**Torpedo-shaped autonomous underwater vehicle with a wheeled stand**

**Who and why**
- College marine groups and small inspection teams survey harbours, reservoirs and pipelines from a small boat.
- They service their own equipment with hand tools and have no clean room.

**What it must do**
- Dive to 200 m in sea or fresh water, sealed to IP68.
- Cruise at 1.5 m/s for at least 6 h. The drive runs on 48 V, to suit our chargers, and draws 125 W at cruise.
- Follow a set course under water, and report its position by radio at the surface.
- Film ahead, 60° to either side, 60° down and 45° up.
- Rise by itself when the drive stops. Hovering is not needed.
- Be traceable by a search boat if it sinks.

**Payload**
- 2 kg of customer's sensor electronics, supplied with 12 V and RS-485.
- One outside probe with an M10 bulkhead stem.

**Handling**
- Vehicle: at most 2.5 m long and 110 kg in air, for our van and davit. It is lifted by a two-leg sling.
- With its stand: at most 140 kg. One person rolls it through a 700 mm door and parks it.

**Service**
- Any part of the inside can be reached and unplugged with hand tools.
- The crew can prove the hull tight before each dive.
- Salt water must not eat the structure where metals meet.

**Volume and cost**
- 12 a year.
- Build cost €45,000 each, electronics included, with all one-off costs spread over the first 12.

**Design reasoning**

## What 200 m and six hours ask

Sea water at 200 m presses with 1,025 × 9.81 × 200 = 2.0 MPa. Taking a drag coefficient of 0.7 on a 250 mm hull, generous because of fins, duct and antennas, drag at 1.5 m/s is about 40 N. That is 60 W of useful thrust power, so 125 W allows a combined efficiency of 48% for driver, motor, shaft seals and propeller. Six hours take 750 Wh.

## A hull that weighs what it displaces

A dry vehicle that nearly floats weighs as much as its water, so the 110 kg limit sets its volume.

| Choice | Alternative | Why it loses | Taken |
|---|---|---|---|
| Hull | flooded skin round pressure bottles | every link between bottles needs wet connectors, against the cost aim | dry hull, ten plain M12 sockets |
| Diameter | 200 mm | leaves a seal bore near 164 mm; the battery is 168 mm across its rounded corners | 250 mm |
| | 300 mm | 99 kg × 1.44 = 143 kg | |
| Length | one tube of 1.5 m | a deep bore to turn, and its middle is out of reach | five tubes, joints at most 470 mm apart |
| Joint | radial screws | eight a joint make 48 | six bands, 12 screws |
| Steering | all-moving fins | the whole fin hangs on one overhung shaft | fixed fins; flaps held at both ends |
| Drive | geared motor | a gearbox more, for about 1 N m | direct drive |

The tubes are 6061-T6 with a 6 mm wall. Hoop stress is 2.0 × 125 / 6 = 42 MPa, and 45 MPa at the 5 mm neck beside each joint. Buckling decides against thin tube: over the longest plain stretch, 294 mm, a 3 mm wall would collapse at about 2.6 MPa. Six millimetres is more than strength needs, but the vehicle carries brass ballast anyway. Thicker frames stay in the bore where fittings are tapped.

The acrylic dome is 9 mm thick: 2.0 × 122.5 / 18 = 14 MPa. Acrylic creeps, so its buckling pressure over a six-hour dive has still to be worked out.

## Joints that a vacuum closes

A collar enters both tubes, with an O-ring on each side and a clocking pin. The crew pushes the joint on until it seals. Pumping out 0.3 bar then pulls with 0.03 × π × 107² = 1.1 kN and shuts it. The same vacuum is the leak test before a dive. Two stainless band halves grip 15° flanks on the lips; two tangential screws close them. Notches take two blades to lever a joint open.

## Staying upright and coming up

Six brass weights of 1.93 kg hang on 35 mm spacers under the trays. The centre of gravity should lie about 13 mm below the centre of buoyancy, an estimate to be confirmed in water. That rights the vehicle with at most 99 × 9.81 × 0.013 = 12.6 N m.

Ten plates of 0.25 kg trim it to 0.5 kg of buoyancy. Fresh water carries 97 litres × 0.025 = 2.4 kg less, so nine plates come out, and one weight moves forward into tube 1 to keep it level. The payload's electronics replace one weight in tube 1, and its probe replaces a blank M10 plug.

## Thrust and steering

Without blade friction, 40 N on a 164 mm pitch needs 40 × 0.164 / 2π = 1.0 N m. A frameless motor gives 2.4 N m rated and 6.7 N m peak. At depth, water pushes the 14 mm seal land inward with 310 N; with thrust and 40 N of spring preload, the front one of two 6902 bearings takes about 390 N. Two lip seals rated for 25 bar run on a ground, hard-chromed land. If they fail, a cover with eight M4 screws keeps 11 kN of water pressure out of the hull, provided that its two potted glands are chosen for 20 bar; IP68 alone doesn't promise that.

The same screws hold the motor's stator, which hand tools could not free if it were bonded in. They draw the cover onto a ring that bears on the stator's rim, and the cover stays 0.4 mm off the housing. At 1 N m each they pull with 8 × 1 / (0.2 × 0.004) = 10 kN. With friction of 0.1 at a radius of 42 mm, the seat behind the stator alone holds 42 N m, against the motor's peak of 6.7 N m. The motor's phase and sensor leads end in plugs behind the cover; without them it would unplug only at its driver. The room there is 74 mm across and 22 mm deep, and 60 mm of slack is to lie in it, tied in a loop round the rotor's screw and clear of it. Loop and plugs aren't in the model yet; they must be drawn to show that they fit.

A flap of about 0.012 m² at full angle feels some 14 N, about 35 mm behind its hinge: 0.5 N m, before friction in seals and bushes. Each flap has its own servo of 1.5 N m rated, 4.1 N m peak, and travels ±25°. An Oldham disc lets servo and shaft stand 1 mm out of line.

The camera head, about 0.2 kg and at most 20 mm off its axes, needs 0.04 N m; its servos are rated 0.3 N m.

## Making twelve a year

Moulds and castings would load their whole cost onto 12 vehicles, so round parts are turned and free shapes are printed.

| Pieces | Material | Process, and what it asks |
|---|---|---|
| Tubes, collars, nose, tail cone, motor housing | 6061-T6 | turned; ports milled |
| Dome | acrylic | turned from cast round, polished |
| Bands | 316 | rolled, then turned |
| Fins, duct, propeller, fairing and base, camera head | PA12 | powder printed; the fins get steel sleeves, the base brass inserts |
| Flaps | acetal | milled from plate |
| Flap and propeller shafts, drive sleeve | 316 | turned, then milled; sleeve keyway broached |
| Coupling discs | phosphor bronze | parted from bar, milled |
| Trays, comb, servo plate | 5052-H32 | laser cut, flat only |
| Rails | 6061-T6 | sawn bar, drilled in a jig |
| Weights, trim plates | brass C360 | sawn bar; no pull on the compass |
| Stand | S235 | sawn tube and cut plate, welded |

Motor, servos, batteries, sensors, antennas, seals and castors are bought. A velocity log and an attitude unit hold the course. A GNSS antenna and two whips stand on tube 2 under a flooded fairing, which the whips pass through. It also holds a locator pinger. Zinc anodes sit on each tube, the cone and the propeller; barrier paste fills wet crevices between steel and aluminium.

## Cables across a joint

Each collar between two tubes carries a comb of coded sockets. Loops give at least 90 mm of slack, so a joint can be parted and then unplugged. The 48 V, 25 Ah bank holds 1,200 Wh for the drive; a separate 24 V, 18 Ah bank feeds the rest.

Both banks charge through MOSFET ideal-diode circuits, which keep the charging socket's pins dead. Plain diodes would reach an estimated 110 °C at their copper in 45 °C air, enough to burn a hand or soften a lead's insulation. At 4 A a diode that drops 0.5 V gives off 2 W; a MOSFET of 10 mΩ gives off 4² × 0.01 = 0.16 W. How warm the circuits get is still to be tested.

## The stand

Two saddles of 125.5 mm radius end 9.5 mm below the hull's axis, so the vehicle lifts straight out. Four 50 kg castors carry 123 kg; the rear two have brakes.

## Building and opening it

The thruster goes onto the cone first, then the servo plate, flaps and fins. Trays are fitted out on the bench. From the nose aft, each tube slides over its chassis, its leads are plugged at the open end, and the next collar follows. Vacuum and bands close the hull.

## Check against the brief

- 200 m, IP68: to be tested, once the dome's buckling pressure is worked out and glands for 20 bar are chosen. Stresses are low, but the shaft seals have only a quarter in hand.
- 1.5 m/s, 125 W: to be tested; it needs 48% efficiency, and the seals' drag at depth has to be worked out first.
- 48 V: met. 6 h: met on stored energy for the drive, 1,200 Wh against 750 Wh. Not shown for the rest: of 432 Wh the electronics take some 190 Wh, which leaves 40 W for servos and payload, whose draw must be added up.
- Course and radio: equipment fitted; to be tested.
- Camera: met. The middle of the view is clear to about 68° sideways and down, and the head tilts 65° up. Further travel looks into the bezel.
- Rising by itself, both waters: to be tested.
- Traceable: pinger fitted; range to be tested.
- Payload: 2 kg, RS-485 and M10 are met. 12 V is missed when both camera servos stall: they take 1.6 A, and encoder, camera, radio and log 17 / 12 = 1.4 A, which is all of the computer's 3 A. The payload needs a converter of its own, fed from the 24 V bank and sized to the customer's draw. The room where the weight hung is only about 80 × 110 × 75 mm, so bulkier electronics won't fit there.
- 2.5 m, 110 kg: met, 2.25 m and an estimated 99 kg. Two-leg lift: met with legs at 45° or steeper, which clear the whips; the eyes are rated 230 kg each in a straight pull, 170 kg at 45°, and see under 80 kg.
- 140 kg with stand: met, estimated 123 kg. Door: met, about 535 mm with the brake pedals turned out. Rolling and parking by one person: to be tested.
- Hand-tool access: met, but for the motor's plugs, which are still to be drawn. With the thruster off the cone and its cover off, the motor's leads unplug, and ring, rotor and stator slide out.
- Tightness test: met, but for its pass limit. The motor's room has its own vacuum port in the outside of the motor housing; inside the tail it would be out of reach before a dive. It opens between the two bearings, which let air through, so the shaft seals are proved too. The price is two more O-rings facing the sea, under its head and in its cap. The loss of vacuum that fails a hull has yet to be fixed.
- Corrosion: to be tested.
- €45,000: not costed; parts, labour and a twelfth of the one-off costs must be summed before release. Printing, plain turning, bar stock and dry connectors serve it.

Trade-offs I accept:
- Rated motor torque heels the vehicle by about 11°.
- It steers only while moving.
- There is no drop weight, so more than half a litre of leakage sinks it.
- Four of the thruster's six screws are reached only with the servo plate out, and for that the fins, flaps and coupling discs come off first.

design.py (build123d, millimetres) builds the pieces and their assembly, and ends with product, the parts list, where each made piece names the folder of its shop programs. Its other words: bodies: what moves as one, the first standing still; joins: how the copies of a body hold; joints: a tree, each at 0 in the pose drawn; cables: drawn only; order: each copy with the way it comes from, and how far; show: about six seconds of the product at work; yearly: how many are made in a year; spec: the ratings, loads, sizes and flows of such a product; drives: what moves each axis; tools: tool points with their payload; balances: it walks, flies, swims or balances. Part 1 of 4:

FILE: design.py
"""Torpedo-shaped autonomous underwater vehicle on its wheeled cradle.

X runs aft from the nose, Y to starboard, Z up. Angles round the hull count from the top toward starboard.
Round pieces are revolved about their own X axis from profiles of (x, radius) points.
"""

import math
from collections import namedtuple

from build123d import *


# ---- Hull: five dry tubes for 200 m of water
AXIS_Z = 458
HULL_R = 125
HULL_WALL = 6
JOINTS = (144, 422, 892, 1114, 1464, 1670)
SECTIONS = (1, 2, 3, 4, 5)
MOUTH_R = 107  # seal bore 214 H8 at each tube end
MOUTH_DEPTH = 28
MOUTH_LEAD = (3.7, 1)  # 15 degree lead-in for the O-ring, length and rise
RIB_R, DEEP_RIB_R = 109, 104  # frames left in the bore, where fittings are tapped
EDGE = 0.5  # usual chamfer
EDGE_BREAK = 0.25  # the rims of the ports in the tubes' skin are broken this much
PIN_GRIP = 0.02  # dowel holes are reamed this much under size

# ---- Joint between two tubes, measured from its middle
BAND_W = 24
BAND_GAP = 0.3
BAND_SPLIT = 1  # the halves stand this far apart, so that the screws pull on the flanks
BAND_SCREW_R = 120.5  # two tangential screws on the far side
BAND_SCREW_SEAT = 14.5
NECK_R = 112  # lip and neck under the band
LIP_R = 115
LIP_END = 7.2
FLANK = 0.8  # run of the lip's 15 degree flank
COLLAR_FLANGE = 2  # collar with two spigots and an open web
SPIGOT_R = 106.96
SPIGOT_END = 26
# The O-ring grips only in the last 6 mm. A joint is pushed on by hand until it seals; 0.3 bar of vacuum then draws it shut with 1.1 kN.
SEAL_GROOVE = (6.5, 11.3, 104.2)  # from, to, floor: for a greased O-ring of 3.5 mm cord
COLLAR_BORE_R = 99
WEB_R, WEB_T = 79, 8
CLOCK_PIN_R, CLOCK_PIN_OUT, NOSE_PIN_SUNK = 110.3, 8, 6  # the pin is in its slot before the O-ring grips
CLOCK_SLOT_W, CLOCK_FLARE = 3.2, (2, 1.3)  # the slot is open to view; length and spread of its lead-in
CLOCK_FLOOR_R = CLOCK_PIN_R - CLOCK_SLOT_W / 2
PRY_W, PRY_DEPTH, PRY_FLOOR_R, PRY_ANGLES = 16, 2.5, 110, (90, -90)  # two blades, twisted in notches of the unpainted lip, jack a joint open
# Each tube and the cone has a zinc anode on a bare seat, low on the far side; bare end faces bond the collars and the nose
HULL_ANODE_X, HULL_ANODE_ANGLE, HULL_ANODE_SEAT_R = 26, 135, 124
HULL_ANODE_D, HULL_ANODE_H, HULL_ANODE_GRIP = 25, 10, 4.5

# ---- Fittings in the tubes, by their distance from the nose
EYE_X = (290, 1598)
SOCKET_SEAT_R, SOCKET_FLATS, SOCKET_FLATS_T, SOCKET_L = 123, 26, 3.5, 23
BOSS_M, BOSS_PITCH = 18, 1.5  # thread of eye sockets and flap sleeves
BOSS_NECK_D, BOSS_NECK_L, BOSS_FLANGE_D, BOSS_FLANGE_T = 15.6, 3, 28, 5
BOSS_GROOVE = (20, 25.4, 1.55)  # inner and outer diameter, depth: the O-ring lies under the flange, clear of the thread
PORT_M, PORT_HEAD_D, PORT_STEM, PORT_SEAT_R = 10, 18, 20, 124.4  # M10 penetrators
WHIP_X = (596, 646)
WHIP_TOP = 271
GPS_X = 518  # under the fairing
DEPTH_PORT = (606, -135)
DEPTH_SEAT_R = 119.5
PAYLOAD_PORT = (EYE_X[0], 135)  # for a sensor's probe, shut by a flush plug
SERVICE_ANGLES = {"Relief valve": 30, "Magnetic switch": 48, "Charging socket": 66, "Vacuum port": 84}  # flush in the far side of hull 5
SERVICE_SEAT_R, SERVICE_HEAD_T = 116, 8.5
LOG_X, LOG_D, LOG_PILOT_D, LOG_SEAT_R = 1003, 66, 36, 112  # velocity log, flush in the belly
LOG_SCREW_R, LOG_SCREW_GRIP, LOG_PIN_SUNK = 29, 5.2, 4  # four screws hold it, and a pin sets its beams on the hull's axis

# ---- Nose
DOME_X = 125  # centre of the dome and of the camera's two axes
DOME_R, DOME_WALL = 122.5, 9
DOME_SKIRT_R, DOME_BORE_R, DOME_FLANGE_R = 114, 105, 117.8
DOME_FLANGE_X, NOSE_FACE_X = 101, 108
BEZEL_X = (80, 131.5)
BEZEL_M, BEZEL_PITCH = 240, 1.5  # the bezel screws on against the nose ring's face and clamps the dome's flange
BEZEL_PIN_R, BEZEL_PINS = 122.5, 6  # holes behind the band take a pin spanner: 70 N m
CUSHION_R, CUSHION_T, CUSHION_SQUEEZED = (114.4, 117.4), 2, 1.7  # 70 Shore
SLIP_RING_R, SLIP_RING_T = (114.1, 118), 1  # the bezel turns on it, so that cushion and dome stand still
DOME_SWELL = 0.4  # room round the acrylic for warmth and water
DOME_GROOVE = (108.4, 113.2, 2.8)  # inner and outer radius, depth
NOSE_BORE_R = 100
NOSE_WEB_X = 152.5

# ---- Camera on a pan and tilt mount, about the dome's centre
LENS_D, LENS_FRONT, LENS_RING_T = 60, -41, 4
CAMERA_W, CAMERA_BACK, CAMERA_HOLES = 30, 15, 20
HEAD_R, HEAD_CHEEK, HEAD_WALL, HEAD_PLAY = 51, 41, 3, 0.3
HEAD_HATCH, HEAD_HATCH_Y, CAMERA_LEAD_HOLE, SERVO_LEAD_SLOT = (44, 52, 6), -6, 11, 4.5
PIVOT_D, PIVOT_L, PIVOT_BUSH_D, TILT_PIN_SUNK = 4, 16, 5.5, 10  # a pin in a bush faces each servo across the yoke
YOKE_R, YOKE_INNER_R, YOKE_W, YOKE_ARM, YOKE_T, YOKE_FOOT, YOKE_CORNER_R = 58, 54.5, 16, 43, 4, 57, 8
YOKE_FOOT_T = 3
PAN_BRACKET_W, PAN_BRACKET_Z, PAN_BRACKET_SCREW_Y = 20, (58, 70), 5.5
CAMERA_PLATE_T, CAMERA_PLATE_HOLE_R = 3, 55
MASK_T, MASK_HOLE_R = 2, 58
MASK_POST_R, MASK_POST_L, MASK_POST_ANGLES = 90, 40, (45, 135, 225, 315)

# Bought servos: case, horn and the threads in the long end
Servo = namedtuple("Servo", "width height tail nose horn_d horn_t horn_circle fixing")
CAMERA_SERVO = Servo(20, 23, 24.5, 9.5, 16, 3, 12, [(y, -11.5) for y in (-6.5, 6.5)])
FLAP_SERVO = Servo(28.5, 34, 35.25, 11.25, 20.5, 2, 16, [(y, z) for y in (-8, 8) for z in (-11, -23)])

# ---- Chassis in each tube
RAIL_Y, RAIL_Z, RAIL_W, RAIL_H = 83, -28, 12, 25
RAIL_SCREW_PITCH = 16
RAIL_GAP = 6  # to the next web, which carries the rail by its pin
RAIL_PIN_D, RAIL_PIN_L, RAIL_PIN_SUNK = 6, 24, 10
RAIL_TOP = RAIL_Z + RAIL_H / 2
TRAYS = (1, 2, 3, 5)
TRAY_T, TRAY_HALF = 6, 89
TRAY_TOP = RAIL_TOP + TRAY_T
FIRST_TRAY_X = 200  # behind the camera's sweep
TRAY_NOTCH = (20, 76)  # cable way at each end, length and width
TRAY_SCREWS = {1: (225, 387), 2: (456, 656, 856), 3: (926, 1076), 4: (1148, 1263, 1378), 5: (1498, 1638)}
TRAY_WINDOWS = {1: [], 2: [], 3: [(1000, 0, 70, 50)], 5: [(1574, 13, 16, 22)]}  # x, y, length, width
# Brass weights, for the compass, hang low on spacers and bring the vehicle's weight under its centre of buoyancy. Their screws lie
# off the middle, so that turning a weight round moves it by half the pitch of the stations: 0.3 mm of the centre of gravity.
WEIGHT_SIZE, WEIGHT_HOLES, WEIGHT_OFFSET, WEIGHT_GRIP = (60, 96, 40), 80, 8, 29.5
SPACER_D, SPACER_L = 16, 35
WEIGHT_STATIONS = {1: range(244, 373, 32), 2: range(472, 825, 32)}
WEIGHTS = {1: [(244, 1), (308, 1)], 2: [(472, 1), (568, 1), (632, 1), (760, 1)]}  # station; 1 aft of it, -1 ahead
# Plates of 0.25 kg, on studs behind the last weight and in reach from the tube's open end, set 0.5 kg of buoyancy in sea or fresh water.
TRIM_PLATES, TRIM_PLATE_T, TRIM_WASHER_T = {1: 4, 2: 6}, 8, 1.6
TRIM_STUD_Y, TRIM_STUD_L, TRIM_STUD_SUNK = 24, 80, 10
COMB_T, COMB_HALF, COMB_H, COMB_SCREW_Y, COMB_MOUTH = 4, 70, 24, 64, 6  # on each collar between two tubes; it carries the joint's sockets
TRUNK_D, TRUNK_Z, TRUNK_M, TRUNK_FLATS, TRUNK_SOCKET_L = 5, 60, 12, 14, 12  # the cables that run from tube to tube, and their M12 sockets
LANES = {"port": -36, "middle": 0, "starboard": 36}
TRUNK_LANES = {1: LANES, 2: LANES, 3: ("port", "middle"), 4: ("port", "middle")}  # by collar
BOARD_SIZE, BOARD_T, BOARD_HOLES, BOARD_POST = (70, 110), 1.6, (62, 102), 8
BOARDS = {"nose": (1, 355, 180), "power": (5, 1527, 0), "tail": (5, 1621, 0)}  # tray, x, turn
IO_PLUGS = {"supply": (-28, 30), "bus": (-28, -12), "thruster": (-28, 9),
            "servo 1": (28, 33), "servo 2": (28, 11), "servo 3": (28, -11), "servo 4": (28, -33)}
POWER_PLUGS = {"battery": (-28, -30), "computer": (-28, 0), "converter": (-28, 26),
               "charge": (28, 38), "key": (28, 20), "coil": (28, 2), "bus": (28, -22), "48 V in": (21, 48), "48 V out": (-20, 48)}
PLUG_H = 7

# Bought boxes: tray, x, y, 1 on the tray or -1 under it, size, feet along "x" or "y", sockets as (place, way out)
Unit = namedtuple("Unit", "tray x y side size feet sockets")
UP, DOWN, FORE, AFT, PORT, STARBOARD = (0, 0, 1), (0, 0, -1), (-1, 0, 0), (1, 0, 0), (0, -1, 0), (0, 1, 0)
FOOT_T, FOOT_L, SOCKET_D, SOCKET_H = 3, 12, 10, 6
UNITS = {
    "Video encoder": Unit(1, 262, 0, 1, (60, 90, 24), "y", {"camera": ((0, 0), UP), "network": ((16, LANES["starboard"]), UP)}),
    "Attitude unit": Unit(2, 480, 0, 1, (40, 40, 22), "x", {"data": ((0, 12), UP)}),
    "Radio": Unit(2, 790, 0, 1, (100, 84, 24), "y", {"gps": ((-18, 13), AFT), "whip 1": ((24, 13), AFT), "whip 2": ((11, 13), AFT), "data": ((-30, -18), UP)}),
    "Computer": Unit(2, 650, 0, 1, (150, 120, 36), "y", {
        "camera": ((-60, LANES["starboard"]), UP), "attitude": ((-60, 18), UP), "nose bus": ((-60, LANES["middle"]), UP), "nose supply": ((-60, LANES["port"]), UP),
        "radio": ((60, -18), UP), "supply": ((60, LANES["middle"]), UP), "log": ((60, LANES["starboard"]), UP)}),
    "Log processor": Unit(3, 1000, 0, 1, (100, 90, 28), "y", {"head": ((36, 18), UP), "data": ((-36, LANES["starboard"]), UP), "depth": ((-36, LANES["port"]), UP)}),
    "Contactor": Unit(5, 1522, -38, -1, (44, 44, 40), "y", {"in": ((0, 15), FORE), "out": ((0, 32), STARBOARD), "coil": ((0, 14), STARBOARD)}),
    "Thruster driver": Unit(5, 1598, -38, -1, (80, 48, 40), "y", {
        "in": ((-18, 32), STARBOARD), "motor": ((-10, 28), AFT), "sensors": ((12, 12), AFT), "command": ((10, 15), STARBOARD)}),
    "Converter": Unit(5, 1560, 50, -1, (90, 46, 26), "x", {"in": ((0, 15), FORE), "out": ((0, 15), AFT)}),
    "Hotel battery": Unit(3, 998, 0, -1, (150, 130, 56), "x", {"power": ((-20, 34), AFT)}),
}
THRUST_BANK_X, THRUST_BANK_SIZE, THRUST_BANK_Z = TRAY_SCREWS[4][1], (270, 140, 104), -20
THRUST_BANK_SOCKETS = {"power": (40, -40), "charge": (58, 15)}  # y, z on the aft face

# ---- Dorsal fairing
SAIL_X = (466, 872)
SAIL_HALF, SAIL_SIDE_R = 45, 1610
SAIL_TOP, SAIL_KNEE_X, SAIL_KNEE_R, SAIL_TAIL_TOP = 221, 738, 200, 172
SAIL_WALL, SAIL_EDGE_R = 3, 3
SAIL_SCREW_X, SAIL_SCREW_Z = (536, 643, 750), 132
SAIL_BASE_END, SAIL_BASE_TOP = 790, 140
SAIL_BASE_SCREW_X = (621, 728)
SAIL_BASE_WELLS = ((GPS_X, 46), *[(x, PORT_HEAD_D + 8) for x in WHIP_X])  # place and diameter
PINGER_X, PINGER_D, PINGER_L, PINGER_STUD = 688, 25, 60, 7  # in the flooded fairing: it leads the boat to a sunken vehicle
SAIL_FOOT_GAP, WHIP_HOLE_D = 0.8, 8
SAIL_ASLANT = 45  # the fairing is built from corner to corner of the printer's bed

# ---- Tail, measured from the last joint
TAIL_STRAIGHT, TAIL_ARC_R, TAIL_ANGLE = 30, 700, 16
TAIL_L = 320
FIN_ANGLES = (0, 270, 180, 90)  # upper, port, lower, starboard
FIN_T, FIN_EDGE_R, FIN_CORNER_R = 16, 7, 9
FIN_LEAD, FIN_SHOULDER_R, FIN_TIP_X, FIN_TIP_R = 14, 175, 230, 253
FIN_TRAIL, HORN_END, HORN_R = 245, 335, 234
FIN_SCREW_X, FIN_WASHER_T, FIN_WELL_D = (42, 205), 1, 10.6  # screws under flush plugs
FIN_SLEEVE_D, FIN_SLEEVE_L = 8, 31  # steel sleeves take the screws' preload off the nylon
SPAR_X, SPAR_D, SPAR_L, SPAR_SUNK = 231, 10, 80, 20  # a pin in the cone locates the fin and bears its side load
FIN_PLUG_D, FIN_PLUG_L, FIN_PLUG_PICK_D = 11.6, 8, 2
FIN_PLUG_KEY = (7.5, 3)  # reach and width: the plug enters only with its slope along the fin's edge
LEG_L, LEG_W, LEG_T, BARB, BARB_L = 12, 4, 1.2, 0.6, 2.8
HINGE_X = 256
FLAP_CHORD, FLAP_TRAIL_T = 77, 3
FLAP_ROOT, FLAP_HEEL, FLAP_TRAIL_ROOT, FLAP_TIP = 90.1, 13, 70, 232.3
FLAP_PIN_R = (170, 215)  # far out, where the shaft's bending is low
FLAP_TRAVEL, RUDDER_SET = 25, 22
FLAP_SHAFT_D, FLAP_STUB_D, SHAFT_PLAY = 10, 6, 0.03  # cold-drawn shafts of 400 MPa yield
FLAP_SHAFT_R = (62.8, 67.3, 232, 240)  # tongue, shoulder, stub, tip
FLAP_SEAL_R, FLAP_SEAL_W, FLAP_SEAL_D = (72, 76.5), 2.1, 7.6
SLEEVE_SEAT_R, SLEEVE_L, SLEEVE_PIN_R = 84, 15, 11.5  # the sunk flange has holes for a pin spanner
SERVO_FACE_R = 49.5
DOG_FLANGE_T, DOG_L, DOG_D = 3, 8, 12
DISC_D, DISC_TONGUE_L, DISC_L, DISC_PLAY = 14, 4, 11, 0.4  # Oldham coupling: servo and shaft may be 1 mm out of line
SLOT_W, SLOT_DEPTH, SLOT_LEAD, TONGUE_LEAD = 4, 4.5, 0.5, 0.8
TONGUE_T = SLOT_W - 0.06
SERVO_SHOULDER_X = HINGE_X - FLAP_SERVO.tail
SERVO_PLATE_R, SERVO_PLATE_T, SERVO_PLATE_SCREW_R = 85, 4, 76
SERVO_WINDOW_R, SERVO_WINDOW_D, SERVO_PLUG_SLOT = 54, 24, (15, 7)
GROMMET_R, GROMMET_HOLE, GROMMET_BORE = 31, 12, 9
SERVO_ROOM_R = 66
TAIL_WALL, TAIL_FLANGE_T, TAIL_BAY_X = 8, 12, (70, 148)

# ---- Thruster, measured from the end of the tail cone
POD_L, POD_NOSE_R, POD_END = 122, 22, 166
POD_SCREW_R, POD_SCREWS = 56.5, 6
POD_GROOVE = (62, 65.4, 1.9)
STATOR_D, STATOR_BORE, STATOR_L, WINDING_L, STATOR_RIM, ROTOR_GAP, ROTOR_BORE = 85, 63, 23, 5.5, 2.2, 0.6, 51
STATOR_SLOTS, ROTOR_POLES = 18, 20
STATOR_SEAT_X, POD_FLOOR_X = 57, 66
COVER_R, COVER_T, COVER_SPIGOT_L, COVER_SCREW_R = 50.5, 8, 10, 46.5
COVER_SCREW_ANGLES = range(0, 360, 45)  # eight M4 bear the 11 kN of a flooded thruster at full depth
COVER_GROOVE = (3.5, 6.9, 40.5)
COVER_GAP, CLAMP_R = 0.4, (40.7, 42.4)  # the cover stays off the housing, so that its screws, at 1 N m, clamp the stator through a ring
Gland = namedtuple("Gland", "angle thread flats height cable")
GLAND_R, MOTOR_GLAND, SENSOR_GLAND = 28, Gland(225, 16, 18, 21, 9), Gland(45, 12, 14, 19, 5)
LEAK_PROBE = (30, 180)  # radius and angle
THRUSTER_PORT = (89, 34.1, 90)  # place, seat's radius and angle of the motor room's own vacuum port; it opens between the two open bearings
BEARING_D, BEARING_BORE, BEARING_W = 28, 15, 7
BEARING_X = (76, 148)
WAVE_WASHER, WAVE_HIGH, SHIM_T = (23, 27.6, 0.3), 1.4, 1  # bore, outside, sheet; it preloads both bearings with 40 N
ASTERN_PLAY, STOP_R = 0.2, (10, 11.3)  # astern, the shim meets a rim of the seal cap inside the wave washer
BEARING_GRIP = 0.01  # the inner rings are pressed on
SHAFT_X = (33, 62, 180, 218, 234)  # front end, rotor's shoulder, propeller's shoulder, stud, aft end
STUD_M, STUD_RELIEF = 8, (2, 6.4)
DRIVE_SLEEVE_D, DRIVE_SLEEVE_FLATS, DRIVE_SLEEVE_L, DRIVE_FLANGE_D, DRIVE_FLANGE_T, BOND_GAP = 20, 16, 40.5, 36, 3, 0.15
END_WASHER_T = 2
SHAFT_END_D, SHAFT_WAIST_D = 10, 18
SEAL_LAND_D = 14  # ground and hard chromed; the aft bearing passes it freely
KEY_W, KEY_L, KEY_DEPTH, KEY_X = 3, 16, 1.8, (52, 192)
KEYWAY_R = 6.4
ROTOR_HUB_X = (32, 59, 62)
CAP_R, CAP_T, CAP_SCREW_R = 28, 12, 18
CAP_GROOVE = (161, 163.7, 12.4)
SHAFT_SEAL_D, SHAFT_SEAL_W, SHAFT_SEALS = 24, 5, 2  # one behind the other, with grease between
DUCT_X, DUCT_R, DUCT_THROAT_R, DUCT_EXIT = (126, 265), 102, 84, (88.5, 92)
DUCT_SKIN_ARC_R, DUCT_FLARE_L, DUCT_FLARE_ARC_R = 850, 40, 180
DUCT_PIN_R, DUCT_PIN_D, DUCT_PIN_SUNK = 28.5, 4, 6
DUCT_END_GAP, DUCT_GROOVE = 0.4, (23.3, 26.1, 1.1)  # an O-ring under the seal cap takes up the printed hub's length
STRUT_X, STRUT_CHORD, STRUT_T, STRUT_ANGLES = 138, 18, 7, (45, 135, 225, 315)
PROP_L, PROP_R, PROP_PITCH, PROP_BLADES, PROP_HUB_R, PROP_HUB_ARC_R = 40, 82, 164, 4, (27, 20), 400
BLADE_ROWS = ((14, 36, 8), (32, 48, 6), (50, 62, 4.6), (67, 74, 3.6), (84, 82, 3))  # radius, chord, thickness
BLADE_EDGE = 1
ANODE_L, ANODE_RECESS, ANODE_HOLLOW, ANODE_SEAT, LOCK_WASHER_T = 32, (1.5, 25), (14, 17), 20.8, 2.2

# ---- Cradle
RUNNER_D, RUNNER_WALL, RUNNER_X, RUNNER_Y = 54, 3.5, (162, 1762), 196
CROSSBAR_D, CROSSBAR_WALL = 42, 3
POST_D, POST_WALL, POST_X = 42, 3, (648, 1572)
BRACE_D, BRACE_WALL, BRACE_Z, BRACE_END = 27, 2.5, 190, 12  # its ends enter the posts, to that far from their axes
TUBE_CAP_T, RUNNER_CAP_EDGE_R = 3, 2.5
RUNNER_CAP_SPIGOT = (RUNNER_D - 2 * RUNNER_WALL - 0.5, 4)  # diameter and length
SADDLE_T, SADDLE_R, SADDLE_OUTER_R, SADDLE_TOP, SADDLE_FOOT = 20, 125.5, 155, -10, -153.5
SADDLE_HOLE_D, SADDLE_HOLE_R, SADDLE_HOLE_ANGLES = 10, 140, (180, 262)
SADDLE_TIP_R = 2  # the tips' corners, which hands and the hull's paint meet
PAD_SIZE, PAD_X = (70, 62, 6), (323, 1726)
CASTOR_H, CASTOR_PLATE, CASTOR_HOLES, CASTOR_TRAIL, WHEEL_D, WHEEL_W = 70, 60, 48, 23, 50, 20
CASTOR_TURNS = (-40, 70, 95, 95)
RUNNER_Z = CASTOR_H + PAD_SIZE[2] + RUNNER_D / 2
SADDLE_Z = AXIS_Z + SADDLE_R - HULL_R
POST_TOP = SADDLE_Z + SADDLE_FOOT - TUBE_CAP_T

# ---- Nitrile O-rings: bore and cord
O_RINGS = {"Hull O-ring": (208, 3.5), "Dome O-ring": (218, 3.5), "Thruster O-ring": (125, 2.5), "Cover O-ring": (80.5, 2.5), "Log O-ring": (45.5, 2.5),
           "Duct O-ring": (47.4, 2), "Cap O-ring": (24.5, 2), "Boss O-ring": (20, 2), "Port O-ring": (12.4, 1.5), "Flap O-ring": (7.3, 1.5)}

# ---- Metric threads: coarse pitch, clearance hole, cap screw's head, key
PITCH = {2: 0.4, 2.5: 0.45, 3: 0.5, 4: 0.7, 5: 0.8, 6: 1, 8: 1.25, 10: 1.5}
CLEARANCE = {2: 2.4, 2.5: 2.9, 3: 3.4, 4: 4.5, 5: 5.5, 6: 6.6}
HEAD_D = {2: 3.8, 2.5: 4.5, 3: 5.5, 4: 7, 5: 8.5, 6: 10}
HEX_KEY = {2: 1.5, 2.5: 2, 3: 2.5, 4: 3, 5: 4, 6: 5}
ON_BASE = (Align.CENTER, Align.CENTER, Align.MIN)
HANGING = (Align.CENTER, Align.CENTER, Align.MAX)


# ======================================================================== Features

def outline(points):
    """A sketch through (x, y) points. A third number is the radius of the arc that ends there, positive clockwise."""
    with BuildSketch() as sketch:
        with BuildLine():
            for a, b in zip(points, [*points[1:], points[0]]):
                if len(b) > 2:
                    RadiusArc(a[:2], b[:2], b[2])
                else:
                    Line(a[:2], b[:2])
        make_face()
    return sketch.sketch


def backward(points):
    """The same chain of lines and arcs from its other end."""
    radii = [(-p[2],) if len(p) > 2 else () for p in points[1:]] + [()]
    return [(*p[:2], *radius) for p, radius in zip(points, radii)][::-1]


def section(outside, inside=None):
    """Half section of a round piece between two profiles that both run toward +x."""
    return outline(outside + backward(inside or [(outside[0][0], 0), (outside[-1][0], 0)]))


def groove(start, end, floor, top):
    """Section of a square groove from its floor's radius out past the surface."""
    return outline([(start, floor), (end, floor), (end, top), (start, top)])


def upright(points):
    """A half section given as (radius, z), for a part that is revolved about Z."""
    return Plane.XZ * outline(points)


def around(x, r, angle):
    """The point at that radius and angle round the X axis."""
    return (x, r * math.sin(math.radians(angle)), r * math.cos(math.radians(angle)))


def inward(angle):
    return around(0, -1, angle)


def circle_of(r, count, start=0):
    return [(r * math.cos(a), r * math.sin(a)) for a in (math.radians(start + 360 * k / count) for k in range(count))]


# A hole's depth counts to the end of its full diameter. Kinds: drill, ream, tap, flat (flat floor), sink (countersunk), ring (a face groove).
Bore = namedtuple("Bore", "kind at along d depth size length pitch", defaults=(0, 0, 0))


def drilled(at, along, d, depth):
    return Bore("drill", at, along, d, depth)


def reamed(at, along, d, length):
    return Bore("ream", at, along, d - 0.2, length + 1, d, length)


def dowel_hole(at, along, d, length):
    return reamed(at, along, d, length)._replace(size=d - PIN_GRIP)


def tapped(at, along, size, length, pitch=None):
    pitch = pitch or PITCH[size]
    return Bore("tap", at, along, round(size - pitch, 2), length + 3 * pitch, size, length, pitch)


def spot_faced(at, along, d, depth):
    return Bore("flat", at, along, d, depth)


def face_groove(at, along, inner_d, outer_d, depth):
    return Bore("ring", at, along, outer_d, depth, inner_d)


def countersunk(at, along, size, depth, above=0):
    """It may start above the face, where that is curved."""
    return Bore("sink", at, along, CLEARANCE[size], depth, round(2.24 * size + 0.1 + 2 * above, 1))


def hole_shape(hole):
    r, big = hole.d / 2, hole.size / 2
    point = 0 if hole.kind == "flat" else r * math.tan(math.radians(31))
    mouth = {"tap": [(0, big), (hole.length, big), (hole.length, r)], "ream": [(0, big), (hole.depth, big)], "sink": [(0, big), (big - r, r)]}
    core, floor = (big, hole.depth) if hole.kind == "ring" else (0, hole.depth + point)
    side = [(0, core), *mouth.get(hole.kind, [(0, r)]), (hole.depth, r), (floor, core)]
    return Plane(hole.at, x_dir=hole.along, z_dir=Plane(hole.at, z_dir=hole.along).x_dir) * Solid.revolve(outline(side).face(), 360, Axis.X)


def cut_holes(holes):
    """Takes the holes out of the part that is being built."""
    for hole in holes:
        add(hole_shape(hole), mode=Mode.SUBTRACT)


# ======================================================================== Hull

def section_length(n):
    return JOINTS[n] - JOINTS[n - 1]


def lip():
    """Outside of a tube's end under the band, from the end face."""
    neck_end = BAND_W / 2 + BAND_GAP
    return [(COLLAR_FLANGE, LIP_R - EDGE), (COLLAR_FLANGE + EDGE, LIP_R), (LIP_END, LIP_R), (LIP_END + FLANK, NECK_R),
            (neck_end, NECK_R), (neck_end, HULL_R - EDGE), (neck_end + EDGE, HULL_R)]


def mouth():
    return [(COLLAR_FLANGE, MOUTH_R + MOUTH_LEAD[1]), (COLLAR_FLANGE + MOUTH_LEAD[0], MOUTH_R), (MOUTH_DEPTH, MOUTH_R)]


def both_ends(end, length, middle=()):
    return [*end, *middle, *[(length - x, r) for x, r in reversed(end)]]


def hull_frames(n):
    """From, to and bore radius of the frames that stay in tube n, from the nose."""
    return {1: [(EYE_X[0] - 15, EYE_X[0] + 15, RIB_R)],
            2: [(GPS_X - 10, GPS_X + 10, RIB_R), (WHIP_X[0] - 10, WHIP_X[1] + 10, RIB_R), (SAIL_BASE_SCREW_X[1] - 7, SAIL_BASE_SCREW_X[1] + 7, MOUTH_R)],
            3: [(LOG_X - LOG_D / 2 - 2, LOG_X + LOG_D / 2 + 2, DEEP_RIB_R)],
            4: [],
            5: [(EYE_X[1] - 11, EYE_X[1] + 11, DEEP_RIB_R)]}[n]


def hull_bays(n):
    """The thin stretches of tube n between its ends and frames, each with 45 degree ramps."""
    start, skin = JOINTS[n - 1], HULL_R - HULL_WALL
    lands = [(0, MOUTH_DEPTH, MOUTH_R), *[(a - start, b - start, r) for a, b, r in hull_frames(n)], (section_length(n) - MOUTH_DEPTH, 0, MOUTH_R)]
    return [[(a, ra), (a + skin - ra, skin), (b - skin + rb, skin), (b, rb)] for (_, a, ra), (b, _, rb) in zip(lands, lands[1:])]


def penetrator_port(x, angle, seat=PORT_SEAT_R, face=PORT_HEAD_D + 2, through=RIB_R):
    return [spot_faced(around(x, HULL_R, angle), inward(angle), face, HULL_R - seat),
            tapped(around(x, seat, angle), inward(angle), PORT_M, seat - through + 4)]


def boss_port(x, angle, seat, through):
    """Spot face, O-ring groove and thread for an eye socket or a flap sleeve."""
    return [spot_faced(around(x, seat + 10, angle), inward(angle), BOSS_FLANGE_D + 2, 10),
            face_groove(around(x, seat, angle), inward(angle), *BOSS_GROOVE),
            tapped(around(x, seat, angle), inward(angle), BOSS_M, seat - through + 4, BOSS_PITCH)]


def anode_seat():
    way = inward(HULL_ANODE_ANGLE)
    return [spot_faced(around(HULL_ANODE_X, HULL_R, HULL_ANODE_ANGLE), way, HULL_ANODE_D + 1, HULL_R - HULL_ANODE_SEAT_R),
            tapped(around(HULL_ANODE_X, HULL_ANODE_SEAT_R, HULL_ANODE_ANGLE), way, 5, 9)]


LOG_SCREWS = circle_of(LOG_SCREW_R, 4, 45)


def log_port(x):
    return [spot_faced((x, 0, -HULL_R), UP, LOG_D + 1, HULL_R - LOG_SEAT_R),
            spot_faced((x, 0, -LOG_SEAT_R), UP, LOG_PILOT_D, LOG_SEAT_R - DEEP_RIB_R + 3),
            *[tapped((x + dx, y, -LOG_SEAT_R), UP, 3, 5.6) for dx, y in LOG_SCREWS],
            dowel_hole((x, -LOG_SCREW_R, -LOG_SEAT_R), UP, 3, LOG_PIN_SUNK)]


def hull_ports(n):
    """The radial holes of tube n."""
    start, ports = JOINTS[n - 1], anode_seat()
    if n in (1, 5):
        ports += boss_port(EYE_X[n > 1] - start, 0, SOCKET_SEAT_R, hull_frames(n)[0][2])
    if n == 1:
        ports += penetrator_port(PAYLOAD_PORT[0] - start, PAYLOAD_PORT[1], DEPTH_SEAT_R, PORT_HEAD_D + 0.5)
    if n == 2:
        for x in (GPS_X, *WHIP_X):
            ports += penetrator_port(x - start, 0)
        ports += penetrator_port(DEPTH_PORT[0] - start, DEPTH_PORT[1], DEPTH_SEAT_R, PORT_HEAD_D + 0.5)
        ports += [tapped(around(x - start, HULL_R, 0), DOWN, 5, 9) for x in SAIL_BASE_SCREW_X]
    if n == 3:
        ports += log_port(LOG_X - start)
    if n == 5:
        for angle in SERVICE_ANGLES.values():
            ports += penetrator_port(EYE_X[1] - start, angle, SERVICE_SEAT_R, PORT_HEAD_D + 0.5, DEEP_RIB_R)
    return ports


def open_rims(ports):
    """The spot faces in the skin whose rims a hand meets. Those of the shallow seats lie behind an anode or under the fairing."""
    in_skin = [(hole, math.hypot(*hole.at[1:])) for hole in ports if hole.kind == "flat"]
    return [hole for hole, r in in_skin if r > HULL_R - EDGE and math.sqrt(HULL_R**2 - hole.d**2 / 4) - (r - hole.depth) > 2 * EDGE]


def clock_slot():
    """Plan of the slot that takes the clock pin, as (x, y)."""
    half, (run, spread), end = CLOCK_SLOT_W / 2, CLOCK_FLARE, COLLAR_FLANGE + CLOCK_PIN_OUT
    return [(COLLAR_FLANGE, half + spread), (COLLAR_FLANGE + run, half), (end, half), (end + half, 0, half),
            (end, -half, half), (COLLAR_FLANGE + run, -half), (COLLAR_FLANGE, -half - spread)]


def pry_notch():
    with BuildSketch() as notch, Locations((COLLAR_FLANGE, 0)):
        RectangleRounded(2 * PRY_DEPTH, PRY_W, 2)
    return notch.sketch


def cut_lip(end):
    """Clock slot and pry notches; end is the joint's middle, with its X pointing into the tube."""
    extrude(end * Pos(0, 0, CLOCK_FLOOR_R) * outline(clock_slot()), HULL_R - CLOCK_FLOOR_R, dir=UP, mode=Mode.SUBTRACT)
    for angle in PRY_ANGLES:
        extrude(end * Rot(-angle, 0, 0) * Pos(0, 0, PRY_FLOOR_R) * pry_notch(), HULL_R - PRY_FLOOR_R, mode=Mode.SUBTRACT)


def hull_ends(n):
    return [Pos(0, 0, 0), Pos(section_length(n), 0, 0) * Rot(0, 0, 180)]


def make_hull_tube(n):
    length = section_length(n)
    bays = [point for bay in hull_bays(n) for point in bay][1:-1]
    with BuildPart() as tube:
        revolve(section(both_ends(lip(), length), both_ends(mouth(), length, bays)), Axis.X)
        cut_holes(hull_ports(n))
        for end in hull_ends(n):
            cut_lip(end)
    return tube.part


def make_hull_1():
    return make_hull_tube(1)


def make_hull_2():
    return make_hull_tube(2)


def make_hull_3():
    return make_hull_tube(3)


def make_hull_4():
    return make_hull_tube(4)


def make_hull_5():
    return make_hull_tube(5)


def spigot():
    """Outside of a spigot from the flange to its lead-in."""
    return [(COLLAR_FLANGE, SPIGOT_R), (SPIGOT_END - 2, SPIGOT_R), (SPIGOT_END, SPIGOT_R - 0.6)]


def collar_outside():
    half = [(COLLAR_FLANGE, LIP_R - EDGE), *spigot()]
    return [*[(-x, r) for x, r in reversed(half)], *half]


def collar_inside():
    half = [(WEB_T / 2 - EDGE, WEB_R), (WEB_T / 2, WEB_R + EDGE), (WEB_T / 2, COLLAR_BORE_R), (SPIGOT_END - EDGE, COLLAR_BORE_R), (SPIGOT_END, COLLAR_BORE_R + EDGE)]
    return [*[(-x, r) for x, r in reversed(half)], *half]


RAIL_SCREWS = [(y, RAIL_Z + dz) for y in (-RAIL_Y, RAIL_Y) for dz in (-RAIL_SCREW_PITCH / 2, RAIL_SCREW_PITCH / 2)]
COMB_SCREWS = [(side * COMB_SCREW_Y, TRUNK_Z) for side in (-1, 1)]


def collar_holes():
    return [*[drilled((-WEB_T / 2, y, z), AFT, CLEARANCE[5], WEB_T + 1) for y, z in RAIL_SCREWS],
            *[Bore("sink", (-WEB_T / 2, y, RAIL_Z), AFT, RAIL_PIN_D + 0.2, WEB_T + 1, RAIL_PIN_D + 2) for y in (-RAIL_Y, RAIL_Y)],
            *[tapped((-WEB_T / 2, y, z), AFT, 4, WEB_T + 2) for y, z in COMB_SCREWS],
            dowel_hole((-COLLAR_FLANGE, 0, CLOCK_PIN_R), AFT, 3, 2 * COLLAR_FLANGE + 1)]


def make_collar():
    start, end, floor = SEAL_GROOVE
    with BuildPart() as collar:
        revolve(section(collar_outside(), collar_inside()), Axis.X)
        for side in (-1, 1):
            revolve(groove(side * start, side * end, floor, MOUTH_R + 1), Axis.X, mode=Mode.SUBTRACT)
        cut_holes(collar_holes())
    return collar.part


def band_outside():
    return both_ends([(-BAND_W / 2, HULL_R - EDGE), (EDGE - BAND_W / 2, HULL_R)], 0)


def band_inside():
    """The flanks lie on those of the two lips; floor and legs stay clear."""
    slope = FLANK / (LIP_R - NECK_R)
    return both_ends([(-BAND_W / 2, NECK_R + BAND_GAP), (slope * BAND_GAP - LIP_END - FLANK, NECK_R + BAND_GAP), (slope * EDGE - LIP_END, LIP_R + EDGE)], 0)


def band_holes(side):
    face = BAND_SPLIT / 2
    if side < 0:
        return [tapped((0, -face, z), PORT, 5, 12) for z in (-BAND_SCREW_R, BAND_SCREW_R)]
    return [hole for z in (-BAND_SCREW_R, BAND_SCREW_R)
            for hole in (spot_faced((0, BAND_SCREW_SEAT + 40, z), PORT, 10, 40), drilled((0, face, z), STARBOARD, CLEARANCE[5], BAND_SCREW_SEAT))]


def make_band_half(side):
    with BuildPart() as band:
        revolve(section(band_outside(), band_inside()), Axis.X)
        split(bisect_by=Plane((0, side * BAND_SPLIT / 2, 0), z_dir=(0, side, 0)))
        cut_holes(band_holes(side))
    return band.part


def make_port_band():
    return make_band_half(-1)


def make_starboard_band():
    return make_band_half(1)


def boss_outside(length):
    """A screw-in boss: thread and flange. The flange's underside, which seals, is at x = 0."""
    r = BOSS_FLANGE_D / 2
    return [(-length, BOSS_M / 2 - 1), (1 - length, BOSS_M / 2), (0, BOSS_M / 2), (0, r), (BOSS_FLANGE_T - EDGE, r), (BOSS_FLANGE_T, r - EDGE)]


def cut_flats(across, start, end):
    for side in (-1, 1):
        with Locations(((start + end) / 2, side * (across / 2 + 5), 0)):
            Box(end - start, 10, 40, mode=Mode.SUBTRACT)


EYE_THREAD = tapped((BOSS_FLANGE_T, 0, 0), FORE, 10, 19.5)._replace(depth=22.5)


def make_eye_socket():
    """Blind stainless seat of a lifting eye, so that the hull stays shut without it."""
    with BuildPart() as socket:
        revolve(section(boss_outside(SOCKET_L)), Axis.X)
        revolve(groove(-BOSS_NECK_L, 0, BOSS_NECK_D / 2, BOSS_M), Axis.X, mode=Mode.SUBTRACT)
        cut_flats(SOCKET_FLATS, BOSS_FLANGE_T - SOCKET_FLATS_T, BOSS_FLANGE_T)
        cut_holes([EYE_THREAD])
    return socket.part


# ======================================================================== Nose, measured from 2.5 mm ahead of the dome's tip

def on_sphere(radius, r):
    """Where a sphere about the dome's centre has that radius about the axis."""
    return DOME_X - math.sqrt(radius**2 - r**2)


def dome_outside():
    return [(DOME_X - DOME_R, 0), (on_sphere(DOME_R, DOME_SKIRT_R), DOME_SKIRT_R, DOME_R), (DOME_FLANGE_X, DOME_SKIRT_R),
            (DOME_FLANGE_X, DOME_FLANGE_R), (NOSE_FACE_X, DOME_FLANGE_R)]


def dome_inside():
    inner = DOME_R - DOME_WALL
    return [(DOME_X - inner, 0), (on_sphere(inner, DOME_BORE_R), DOME_BORE_R, inner), (NOSE_FACE_X - EDGE, DOME_BORE_R), (NOSE_FACE_X, DOME_BORE_R + EDGE)]


def make_dome():
    with BuildPart() as dome:
        revolve(section(dome_outside(), dome_inside()), Axis.X)
    return dome.part


BEZEL_SHOULDER_X = DOME_FLANGE_X - CUSHION_SQUEEZED - SLIP_RING_T
BEZEL_RELIEF = (NOSE_FACE_X, NOSE_FACE_X + 4, BEZEL_M / 2 + 0.3)
BEZEL_PIN_HOLES = [drilled((BEZEL_X[1], y, z), FORE, 2.5, 5) for y, z in circle_of(BEZEL_PIN_R, BEZEL_PINS)]


def bezel_outside():
    front, back = BEZEL_X
    return [(front, math.sqrt(HULL_R**2 - (DOME_X - front) ** 2)), (DOME_X, HULL_R, HULL_R), (back - EDGE, HULL_R), (back, HULL_R - EDGE)]


def bezel_inside(thread_r=BEZEL_M / 2):
    """The step at the nose ring's face stops the bezel, and so sets the cushion's squeeze."""
    (front, back), skirt, flange = BEZEL_X, DOME_SKIRT_R + DOME_SWELL, DOME_FLANGE_R + DOME_SWELL
    return [(front, skirt), (BEZEL_SHOULDER_X, skirt), (BEZEL_SHOULDER_X, flange), (NOSE_FACE_X, flange), (NOSE_FACE_X, thread_r),
            (back - EDGE - BEZEL_M / 2 + thread_r, thread_r), (back, BEZEL_M / 2 + EDGE)]


def make_bezel():
    with BuildPart() as bezel:
        revolve(section(bezel_outside(), bezel_inside()), Axis.X)
        revolve(groove(*BEZEL_RELIEF, DOME_SKIRT_R), Axis.X, mode=Mode.SUBTRACT)
        cut_holes(BEZEL_PIN_HOLES)
    return bezel.part


def make_flat_ring(inner_r, outer_r, thickness):
    with BuildPart() as ring:
        with BuildSketch():
            Circle(outer_r)
            Circle(inner_r, mode=Mode.SUBTRACT)
        extrude(amount=thickness)
    return ring.part


def make_dome_cushion():
    return make_flat_ring(*CUSHION_R, CUSHION_T)


def make_slip_ring():
    return make_flat_ring(*SLIP_RING_R, SLIP_RING_T)


def nose_ring_outside():
    joint, thread = JOINTS[0], BEZEL_M / 2
    neck = joint - BAND_W / 2 - BAND_GAP
    return [(NOSE_FACE_X, thread - 1), (NOSE_FACE_X + 1, thread), (neck, thread), (neck, NECK_R), (joint - LIP_END - FLANK, NECK_R),
            (joint - LIP_END, LIP_R), (joint + COLLAR_FLANGE, LIP_R), *[(joint + x, r) for x, r in spigot()]]


def nose_ring_inside():
    return [(NOSE_FACE_X, NOSE_BORE_R + EDGE), (NOSE_FACE_X + EDGE, NOSE_BORE_R), (NOSE_WEB_X, NOSE_BORE_R), (NOSE_WEB_X, WEB_R),
            (NOSE_WEB_X + WEB_T, WEB_R), (NOSE_WEB_X + WEB_T, COLLAR_BORE_R), (JOINTS[0] + SPIGOT_END, COLLAR_BORE_R)]


def nose_web_holes():
    return [*[drilled((NOSE_WEB_X, y, z), AFT, CLEARANCE[5], WEB_T + 1) for y, z in RAIL_SCREWS],
            *[tapped(around(NOSE_WEB_X, MASK_POST_R, angle), AFT, 3, WEB_T + 1) for angle in MASK_POST_ANGLES]]


NOSE_CLOCK_HOLE = dowel_hole((JOINTS[0] + COLLAR_FLANGE, 0, CLOCK_PIN_R), FORE, 3, NOSE_PIN_SUNK)


def make_nose_ring():
    start, end, floor = SEAL_GROOVE
    inner, outer, depth = DOME_GROOVE
    with BuildPart() as ring:
        revolve(section(nose_ring_outside(), nose_ring_inside()), Axis.X)
        revolve(groove(JOINTS[0] + start, JOINTS[0] + end, floor, MOUTH_R + 1), Axis.X, mode=Mode.SUBTRACT)
        revolve(groove(NOSE_FACE_X, NOSE_FACE_X + depth, inner, outer), Axis.X, mode=Mode.SUBTRACT)
        cut_holes([*nose_web_holes(), NOSE_CLOCK_HOLE])
    return ring.part


# Flat pieces that stand across the hull lie in their own XY plane: x is the vehicle's y, y its z.
MASK_POSTS = [around(0, MASK_POST_R, angle)[1:] for angle in MASK_POST_ANGLES]
PAN_SERVO_Z = -YOKE_FOOT - CAMERA_SERVO.horn_t
PAN_SERVO_SCREWS = [(y, PAN_SERVO_Z + z) for y, z in CAMERA_SERVO.fixing]
PAN_BRACKET_SCREWS = [(side * PAN_BRACKET_SCREW_Y, sum(PAN_BRACKET_Z) / 2) for side in (-1, 1)]
PAN_LEAD_Z = PAN_SERVO_Z - CAMERA_SERVO.height / 2
CAMERA_PLATE_X = NOSE_WEB_X - CAMERA_PLATE_T
MASK_X = CAMERA_PLATE_X - MASK_POST_L - MASK_T


def make_camera_mask():
    with BuildPart() as mask:
        with BuildSketch():
            Circle(NOSE_BORE_R - 0.5)
            Circle(MASK_HOLE_R, mode=Mode.SUBTRACT)
            with Locations(*MASK_POSTS):
                Circle(CLEARANCE[3] / 2, mode=Mode.SUBTRACT)
        extrude(amount=MASK_T)
    return mask.part


def make_camera_plate():
    with BuildPart() as plate:
        with BuildSketch():
            Circle(NOSE_BORE_R - 0.3)
            Circle(CAMERA_PLATE_HOLE_R, mode=Mode.SUBTRACT)
            with Locations(*MASK_POSTS, *PAN_BRACKET_SCREWS):
                Circle(CLEARANCE[3] / 2, mode=Mode.SUBTRACT)
            with Locations(*PAN_SERVO_SCREWS):
                Circle(1.5, mode=Mode.SUBTRACT)
            with Locations((0, PAN_LEAD_Z / 2)):  # the servo's lead is laid in from the middle
                SlotCenterToCenter(-PAN_LEAD_Z, SERVO_LEAD_SLOT, rotation=90, mode=Mode.SUBTRACT)
            with Locations(*RAIL_SCREWS):  # room for the heads of the rail screws
                Circle(5, mode=Mode.SUBTRACT)
        extrude(amount=CAMERA_PLATE_T)
    return plate.part


def horn_screws(servo):
    return circle_of(servo.horn_circle / 2, 4, 45)


def yoke_outline(arm, r, foot, crown):
    """As (y, z): two straight arms, a flat foot and crown, and round corners that clear the mask."""
    knee, heel, peak = (math.sqrt(r**2 - side**2) for side in (arm, foot, crown))
    return outline([(arm, knee, r), (arm, -knee), (heel, -foot, r), (-heel, -foot), (-arm, -knee, r), (-arm, knee), (-peak, crown, r), (peak, crown)])


def yoke_holes():
    """The small holes in the crown pass the key to the screws in the foot."""
    outer = YOKE_ARM + YOKE_T
    return [*[drilled((x, y, side * YOKE_FOOT), (0, 0, -side), CLEARANCE[2], YOKE_T + 1) for x, y in horn_screws(CAMERA_SERVO) for side in (-1, 1)],
            *[drilled((x, outer, z), PORT, CLEARANCE[2], YOKE_T + 1) for x, z in horn_screws(CAMERA_SERVO)],
            reamed((0, -outer, 0), STARBOARD, PIVOT_BUSH_D, YOKE_T + 1), reamed((0, 0, YOKE_FOOT), DOWN, PIVOT_BUSH_D, YOKE_T + 1)]


def make_camera_yoke():
    """A closed frame: it stands on the pan servo, and its crown turns on the bracket's pin."""
    with BuildPart() as yoke:
        extrude(Plane.YZ * yoke_outline(YOKE_ARM + YOKE_T, YOKE_R, YOKE_FOOT, YOKE_FOOT), YOKE_W / 2, both=True)
        extrude(Plane.YZ * yoke_outline(YOKE_ARM, YOKE_INNER_R, YOKE_FOOT - YOKE_FOOT_T, YOKE_FOOT - YOKE_T), YOKE_W, both=True, mode=Mode.SUBTRACT)
        fillet([e for e in yoke.edges().filter_by(Axis.X) if math.hypot(e.center().Y, e.center().Z) < YOKE_R - 1], YOKE_CORNER_R)
        cut_holes(yoke_holes())
    return yoke.part


PAN_BRACKET_X, PAN_BRACKET_H = (-YOKE_W / 2, CAMERA_PLATE_X - DOME_X), PAN_BRACKET_Z[1] - PAN_BRACKET_Z[0]
PAN_BRACKET_HOLES = [dowel_hole((0, 0, PAN_BRACKET_Z[1]), DOWN, PIVOT_D, PAN_BRACKET_H + 1),
                     *[tapped((PAN_BRACKET_X[1], y, z), FORE, 3, 8) for y, z in PAN_BRACKET_SCREWS]]


def make_pan_bracket():
    front, back = PAN_BRACKET_X
    with BuildPart() as bracket:
        with BuildSketch(Plane.YZ.offset(front)), Locations((0, sum(PAN_BRACKET_Z) / 2)):
            Rectangle(PAN_BRACKET_W, PAN_BRACKET_H)
        extrude(amount=back - front)
        cut_holes(PAN_BRACKET_HOLES)
    return bracket.part


TILT_SERVO_Y = YOKE_ARM - CAMERA_SERVO.horn_t
TILT_LEAD_Y = TILT_SERVO_Y - CAMERA_SERVO.height / 2
TILT_SERVO_SCREWS = [(TILT_SERVO_Y + z, y) for y, z in CAMERA_SERVO.fixing]
CAMERA_SCREWS = [(y, z) for y in (-CAMERA_HOLES / 2, CAMERA_HOLES / 2) for z in (-CAMERA_HOLES / 2, CAMERA_HOLES / 2)]
HEAD_PIN_HOLE = dowel_hole((0, -HEAD_CHEEK, 0), STARBOARD, PIVOT_D, TILT_PIN_SUNK)

def make_camera_head():
    """A hollow ball with flat cheeks; a web across its middle holds camera and tilt servo."""
    servo, face = CAMERA_SERVO, LENS_FRONT + LENS_RING_T
    with BuildPart() as room:
        Sphere(HEAD_R - HEAD_WALL, rotation=(0, 90, 0))
        with Locations((face + HEAD_WALL + HEAD_R, 0, 0)):
            Box(2 * HEAD_R, 2 * (HEAD_CHEEK - HEAD_WALL), 2 * HEAD_R, mode=Mode.INTERSECT)
        Box(2 * HEAD_R, 2 * HEAD_R, CAMERA_W + 2 * HEAD_WALL, mode=Mode.SUBTRACT)
    with BuildPart() as head:
        Sphere(HEAD_R, rotation=(0, 90, 0))
        with Locations((face + HEAD_R, 0, 0)):
            Box(2 * HEAD_R, 2 * HEAD_CHEEK, 3 * HEAD_R, mode=Mode.INTERSECT)
        add(room.part, mode=Mode.SUBTRACT)
        with BuildSketch(Plane.YZ.offset(CAMERA_BACK + HEAD_WALL)):  # open behind, for screws and cable
            with Locations((HEAD_HATCH_Y, 0)):
                RectangleRounded(*HEAD_HATCH)
        extrude(amount=HEAD_R, mode=Mode.SUBTRACT)
        with BuildSketch(Plane.YZ.offset(CAMERA_BACK)):
            Rectangle(CAMERA_W + 2 * HEAD_PLAY, CAMERA_W + 2 * HEAD_PLAY)
        extrude(amount=-HEAD_R - CAMERA_BACK, mode=Mode.SUBTRACT)
        with BuildSketch(Plane.XZ.offset(servo.height + HEAD_PLAY - TILT_SERVO_Y)):
            with Locations(((servo.tail - servo.nose) / 2 - HEAD_PLAY, 0)):
                Rectangle(servo.tail + servo.nose + 2 * HEAD_PLAY, servo.width + 2 * HEAD_PLAY)
        extrude(amount=-HEAD_R, mode=Mode.SUBTRACT)
        cut_holes([drilled((CAMERA_BACK - 2, y, z), AFT, CLEARANCE[3], 8) for y, z in CAMERA_SCREWS])
        cut_holes([drilled((CAMERA_BACK - 2, 0, 0), AFT, CAMERA_LEAD_HOLE, 8)])
        with BuildSketch(Plane.YZ.offset(servo.tail)):  # the servo slides in with its lead
            with Locations((HEAD_CHEEK, 0)):
                SlotCenterToCenter(2 * (HEAD_CHEEK - TILT_LEAD_Y), SERVO_LEAD_SLOT)
        extrude(amount=HEAD_R, mode=Mode.SUBTRACT)
        for y, z in TILT_SERVO_SCREWS:
            cut_holes([spot_faced((servo.tail, y, z), AFT, CLEARANCE[2.5], 4), spot_faced((servo.tail + HEAD_WALL, y, z), AFT, HEAD_D[2.5] + 1, HEAD_R)])
        cut_holes([HEAD_PIN_HOLE])
    return head.part


# ======================================================================== Chassis, measured from the nose

def rail_span(n):
    return (NOSE_WEB_X + WEB_T if n == 1 else JOINTS[n - 1] + WEB_T / 2), JOINTS[n] - WEB_T / 2 - RAIL_GAP


def rail_holes(n):
    """A rail's own origin is the middle of its front face."""
    start, end = rail_span(n)
    return [*[tapped((0, 0, side * RAIL_SCREW_PITCH / 2), AFT, 5, 13.5) for side in (-1, 1)],
            dowel_hole((end - start, 0, 0), FORE, RAIL_PIN_D, RAIL_PIN_SUNK),
            *[tapped((x - start, 0, RAIL_H / 2), DOWN, 4, 9.5) for x in TRAY_SCREWS[n]]]


def make_rail(n):
    start, end = rail_span(n)
    with BuildPart() as rail:
        with BuildSketch(Plane.YZ):
            Rectangle(RAIL_W, RAIL_H)
        extrude(amount=end - start)
        cut_holes(rail_holes(n))
    return rail.part


def make_rail_1():
    return make_rail(1)


def make_rail_2():
    return make_rail(2)


def make_rail_3():
    return make_rail(3)


def make_rail_4():
    return make_rail(4)


def make_rail_5():
    return make_rail(5)


def unit_feet(unit):
    """Screw holes of a bought box, about its own middle."""
    length, width, _ = unit.size
    x, y = (length / 2 + FOOT_L / 2, width / 2 - 6) if unit.feet == "x" else (length / 2 - 6, width / 2 + FOOT_L / 2)
    return [(sx * x, sy * y) for sx in (-1, 1) for sy in (-1, 1)]


def unit_screws(unit):
    return [(unit.x + x, unit.y + y) for x, y in unit_feet(unit)]


BOARD_SCREWS = [(sx * BOARD_HOLES[0] / 2, sy * BOARD_HOLES[1] / 2) for sx in (-1, 1) for sy in (-1, 1)]


def board_posts(board):
    return [(BOARDS[board][1] + x, y) for x, y in BOARD_SCREWS]


def weight_screws(n):
    return [(x, side * WEIGHT_HOLES / 2) for x in WEIGHT_STATIONS.get(n, ()) for side in (-1, 1)]


def tray_screws(n):
    return [(x, y) for x in TRAY_SCREWS[n] for y in (-RAIL_Y, RAIL_Y)]


def tray_span(n):
    start, end = rail_span(n)
    return (FIRST_TRAY_X if n == 1 else start + 2), end


def tray_holes(n):
    """Drilled holes of tray n, from the middle of its front edge."""
    start = tray_span(n)[0]
    threads = [p for unit in UNITS.values() if unit.tray == n for p in unit_screws(unit)]
    threads += [p for board, (tray, _, _) in BOARDS.items() if tray == n for p in board_posts(board)]
    return [*[tapped((x - start, y, TRAY_T), DOWN, 3, TRAY_T + 1.5) for x, y in threads],
            *[tapped((x - start, y, TRAY_T), DOWN, 5, TRAY_T + 2) for x, y in weight_screws(n)],
            *[drilled((x - start, y, TRAY_T), DOWN, CLEARANCE[4], TRAY_T + 1) for x, y in tray_screws(n)]]


def make_tray(n):
    start, end = tray_span(n)
    with BuildPart() as tray:
        with BuildSketch():
            RectangleRounded(end - start, 2 * TRAY_HALF, 4, align=(Align.MIN, Align.CENTER))
            with Locations((0, 0), (end - start, 0)):
                RectangleRounded(2 * TRAY_NOTCH[0], TRAY_NOTCH[1], 6, mode=Mode.SUBTRACT)
            for x, y, length, width in TRAY_WINDOWS[n]:
                with Locations((x - start, y)):
                    RectangleRounded(length, width, 6, mode=Mode.SUBTRACT)
        extrude(amount=TRAY_T)
        cut_holes(tray_holes(n))
    return tray.part


def make_tray_1():
    return make_tray(1)


def make_tray_2():
    return make_tray(2)


def make_tray_3():
    return make_tray(3)


def make_tray_5():
    return make_tray(5)


WEIGHT_SCREWS = [(-WEIGHT_OFFSET, side * WEIGHT_HOLES / 2) for side in (-1, 1)]
WEIGHT_BORES = [hole for x, y in WEIGHT_SCREWS for hole in (spot_faced((x, y, -WEIGHT_SIZE[2]), UP, 10, WEIGHT_SIZE[2] - WEIGHT_GRIP),
                                                            drilled((x, y, -WEIGHT_SIZE[2]), UP, CLEARANCE[5], WEIGHT_SIZE[2] + 1))]
TRIM_STUDS = (-TRIM_STUD_Y, TRIM_STUD_Y)
WEIGHT_THREADS = [tapped((WEIGHT_SIZE[0] / 2, y, -WEIGHT_SIZE[2] / 2), FORE, 6, TRIM_STUD_SUNK + 2) for y in TRIM_STUDS]
TRIM_PLATE_HOLES = [drilled((y, 0, TRIM_PLATE_T), DOWN, CLEARANCE[6], TRIM_PLATE_T + 1) for y in TRIM_STUDS]


def make_trim_weight():
    """Screwed on from below, so that it is moved without touching what stands on the tray."""
    with BuildPart() as weight:
        Box(*WEIGHT_SIZE, align=HANGING)
        cut_holes(WEIGHT_BORES + WEIGHT_THREADS)
    return weight.part


def make_trim_plate():
    _, width, height = WEIGHT_SIZE
    with BuildPart() as plate:
        Box(width, height, TRIM_PLATE_T, align=ON_BASE)
        cut_holes(TRIM_PLATE_HOLES)
    return plate.part


def make_spacer(d, length):
    """A plain tube round an M5 screw."""
    with BuildPart() as spacer:
        revolve(section([(0, d / 2), (length, d / 2)], [(0, CLEARANCE[5] / 2), (length, CLEARANCE[5] / 2)]), Axis.X)
    return spacer.part


def make_weight_spacer():
    return make_spacer(SPACER_D, SPACER_L)


def make_cable_comb():
    """A socket's lead is laid in through the mouth under its hole."""
    with BuildPart() as comb:
        with BuildSketch():
            with Locations((0, TRUNK_Z)):
                RectangleRounded(2 * COMB_HALF, COMB_H, 8)
            with Locations(*COMB_SCREWS):
                Circle(CLEARANCE[4] / 2, mode=Mode.SUBTRACT)
            with Locations(*[(y, TRUNK_Z) for y in LANES.values()]):
                Circle(TRUNK_M / 2 + 0.15, mode=Mode.SUBTRACT)
                Rectangle(COMB_MOUTH, COMB_H, align=(Align.CENTER, Align.MAX), mode=Mode.SUBTRACT)
        extrude(amount=COMB_T)
    return comb.part


def make_board():
    with BuildPart() as board:
        with BuildSketch():
            Rectangle(*BOARD_SIZE)
            with Locations(*BOARD_SCREWS):
                Circle(1.6, mode=Mode.SUBTRACT)
        extrude(amount=BOARD_T)
    return board.part


def make_io_board():
    return make_board()


def make_power_board():
    return make_board()


# ======================================================================== Fairing, measured from the nose

SAIL_WIDEST_X = SAIL_X[0] + SAIL_HALF
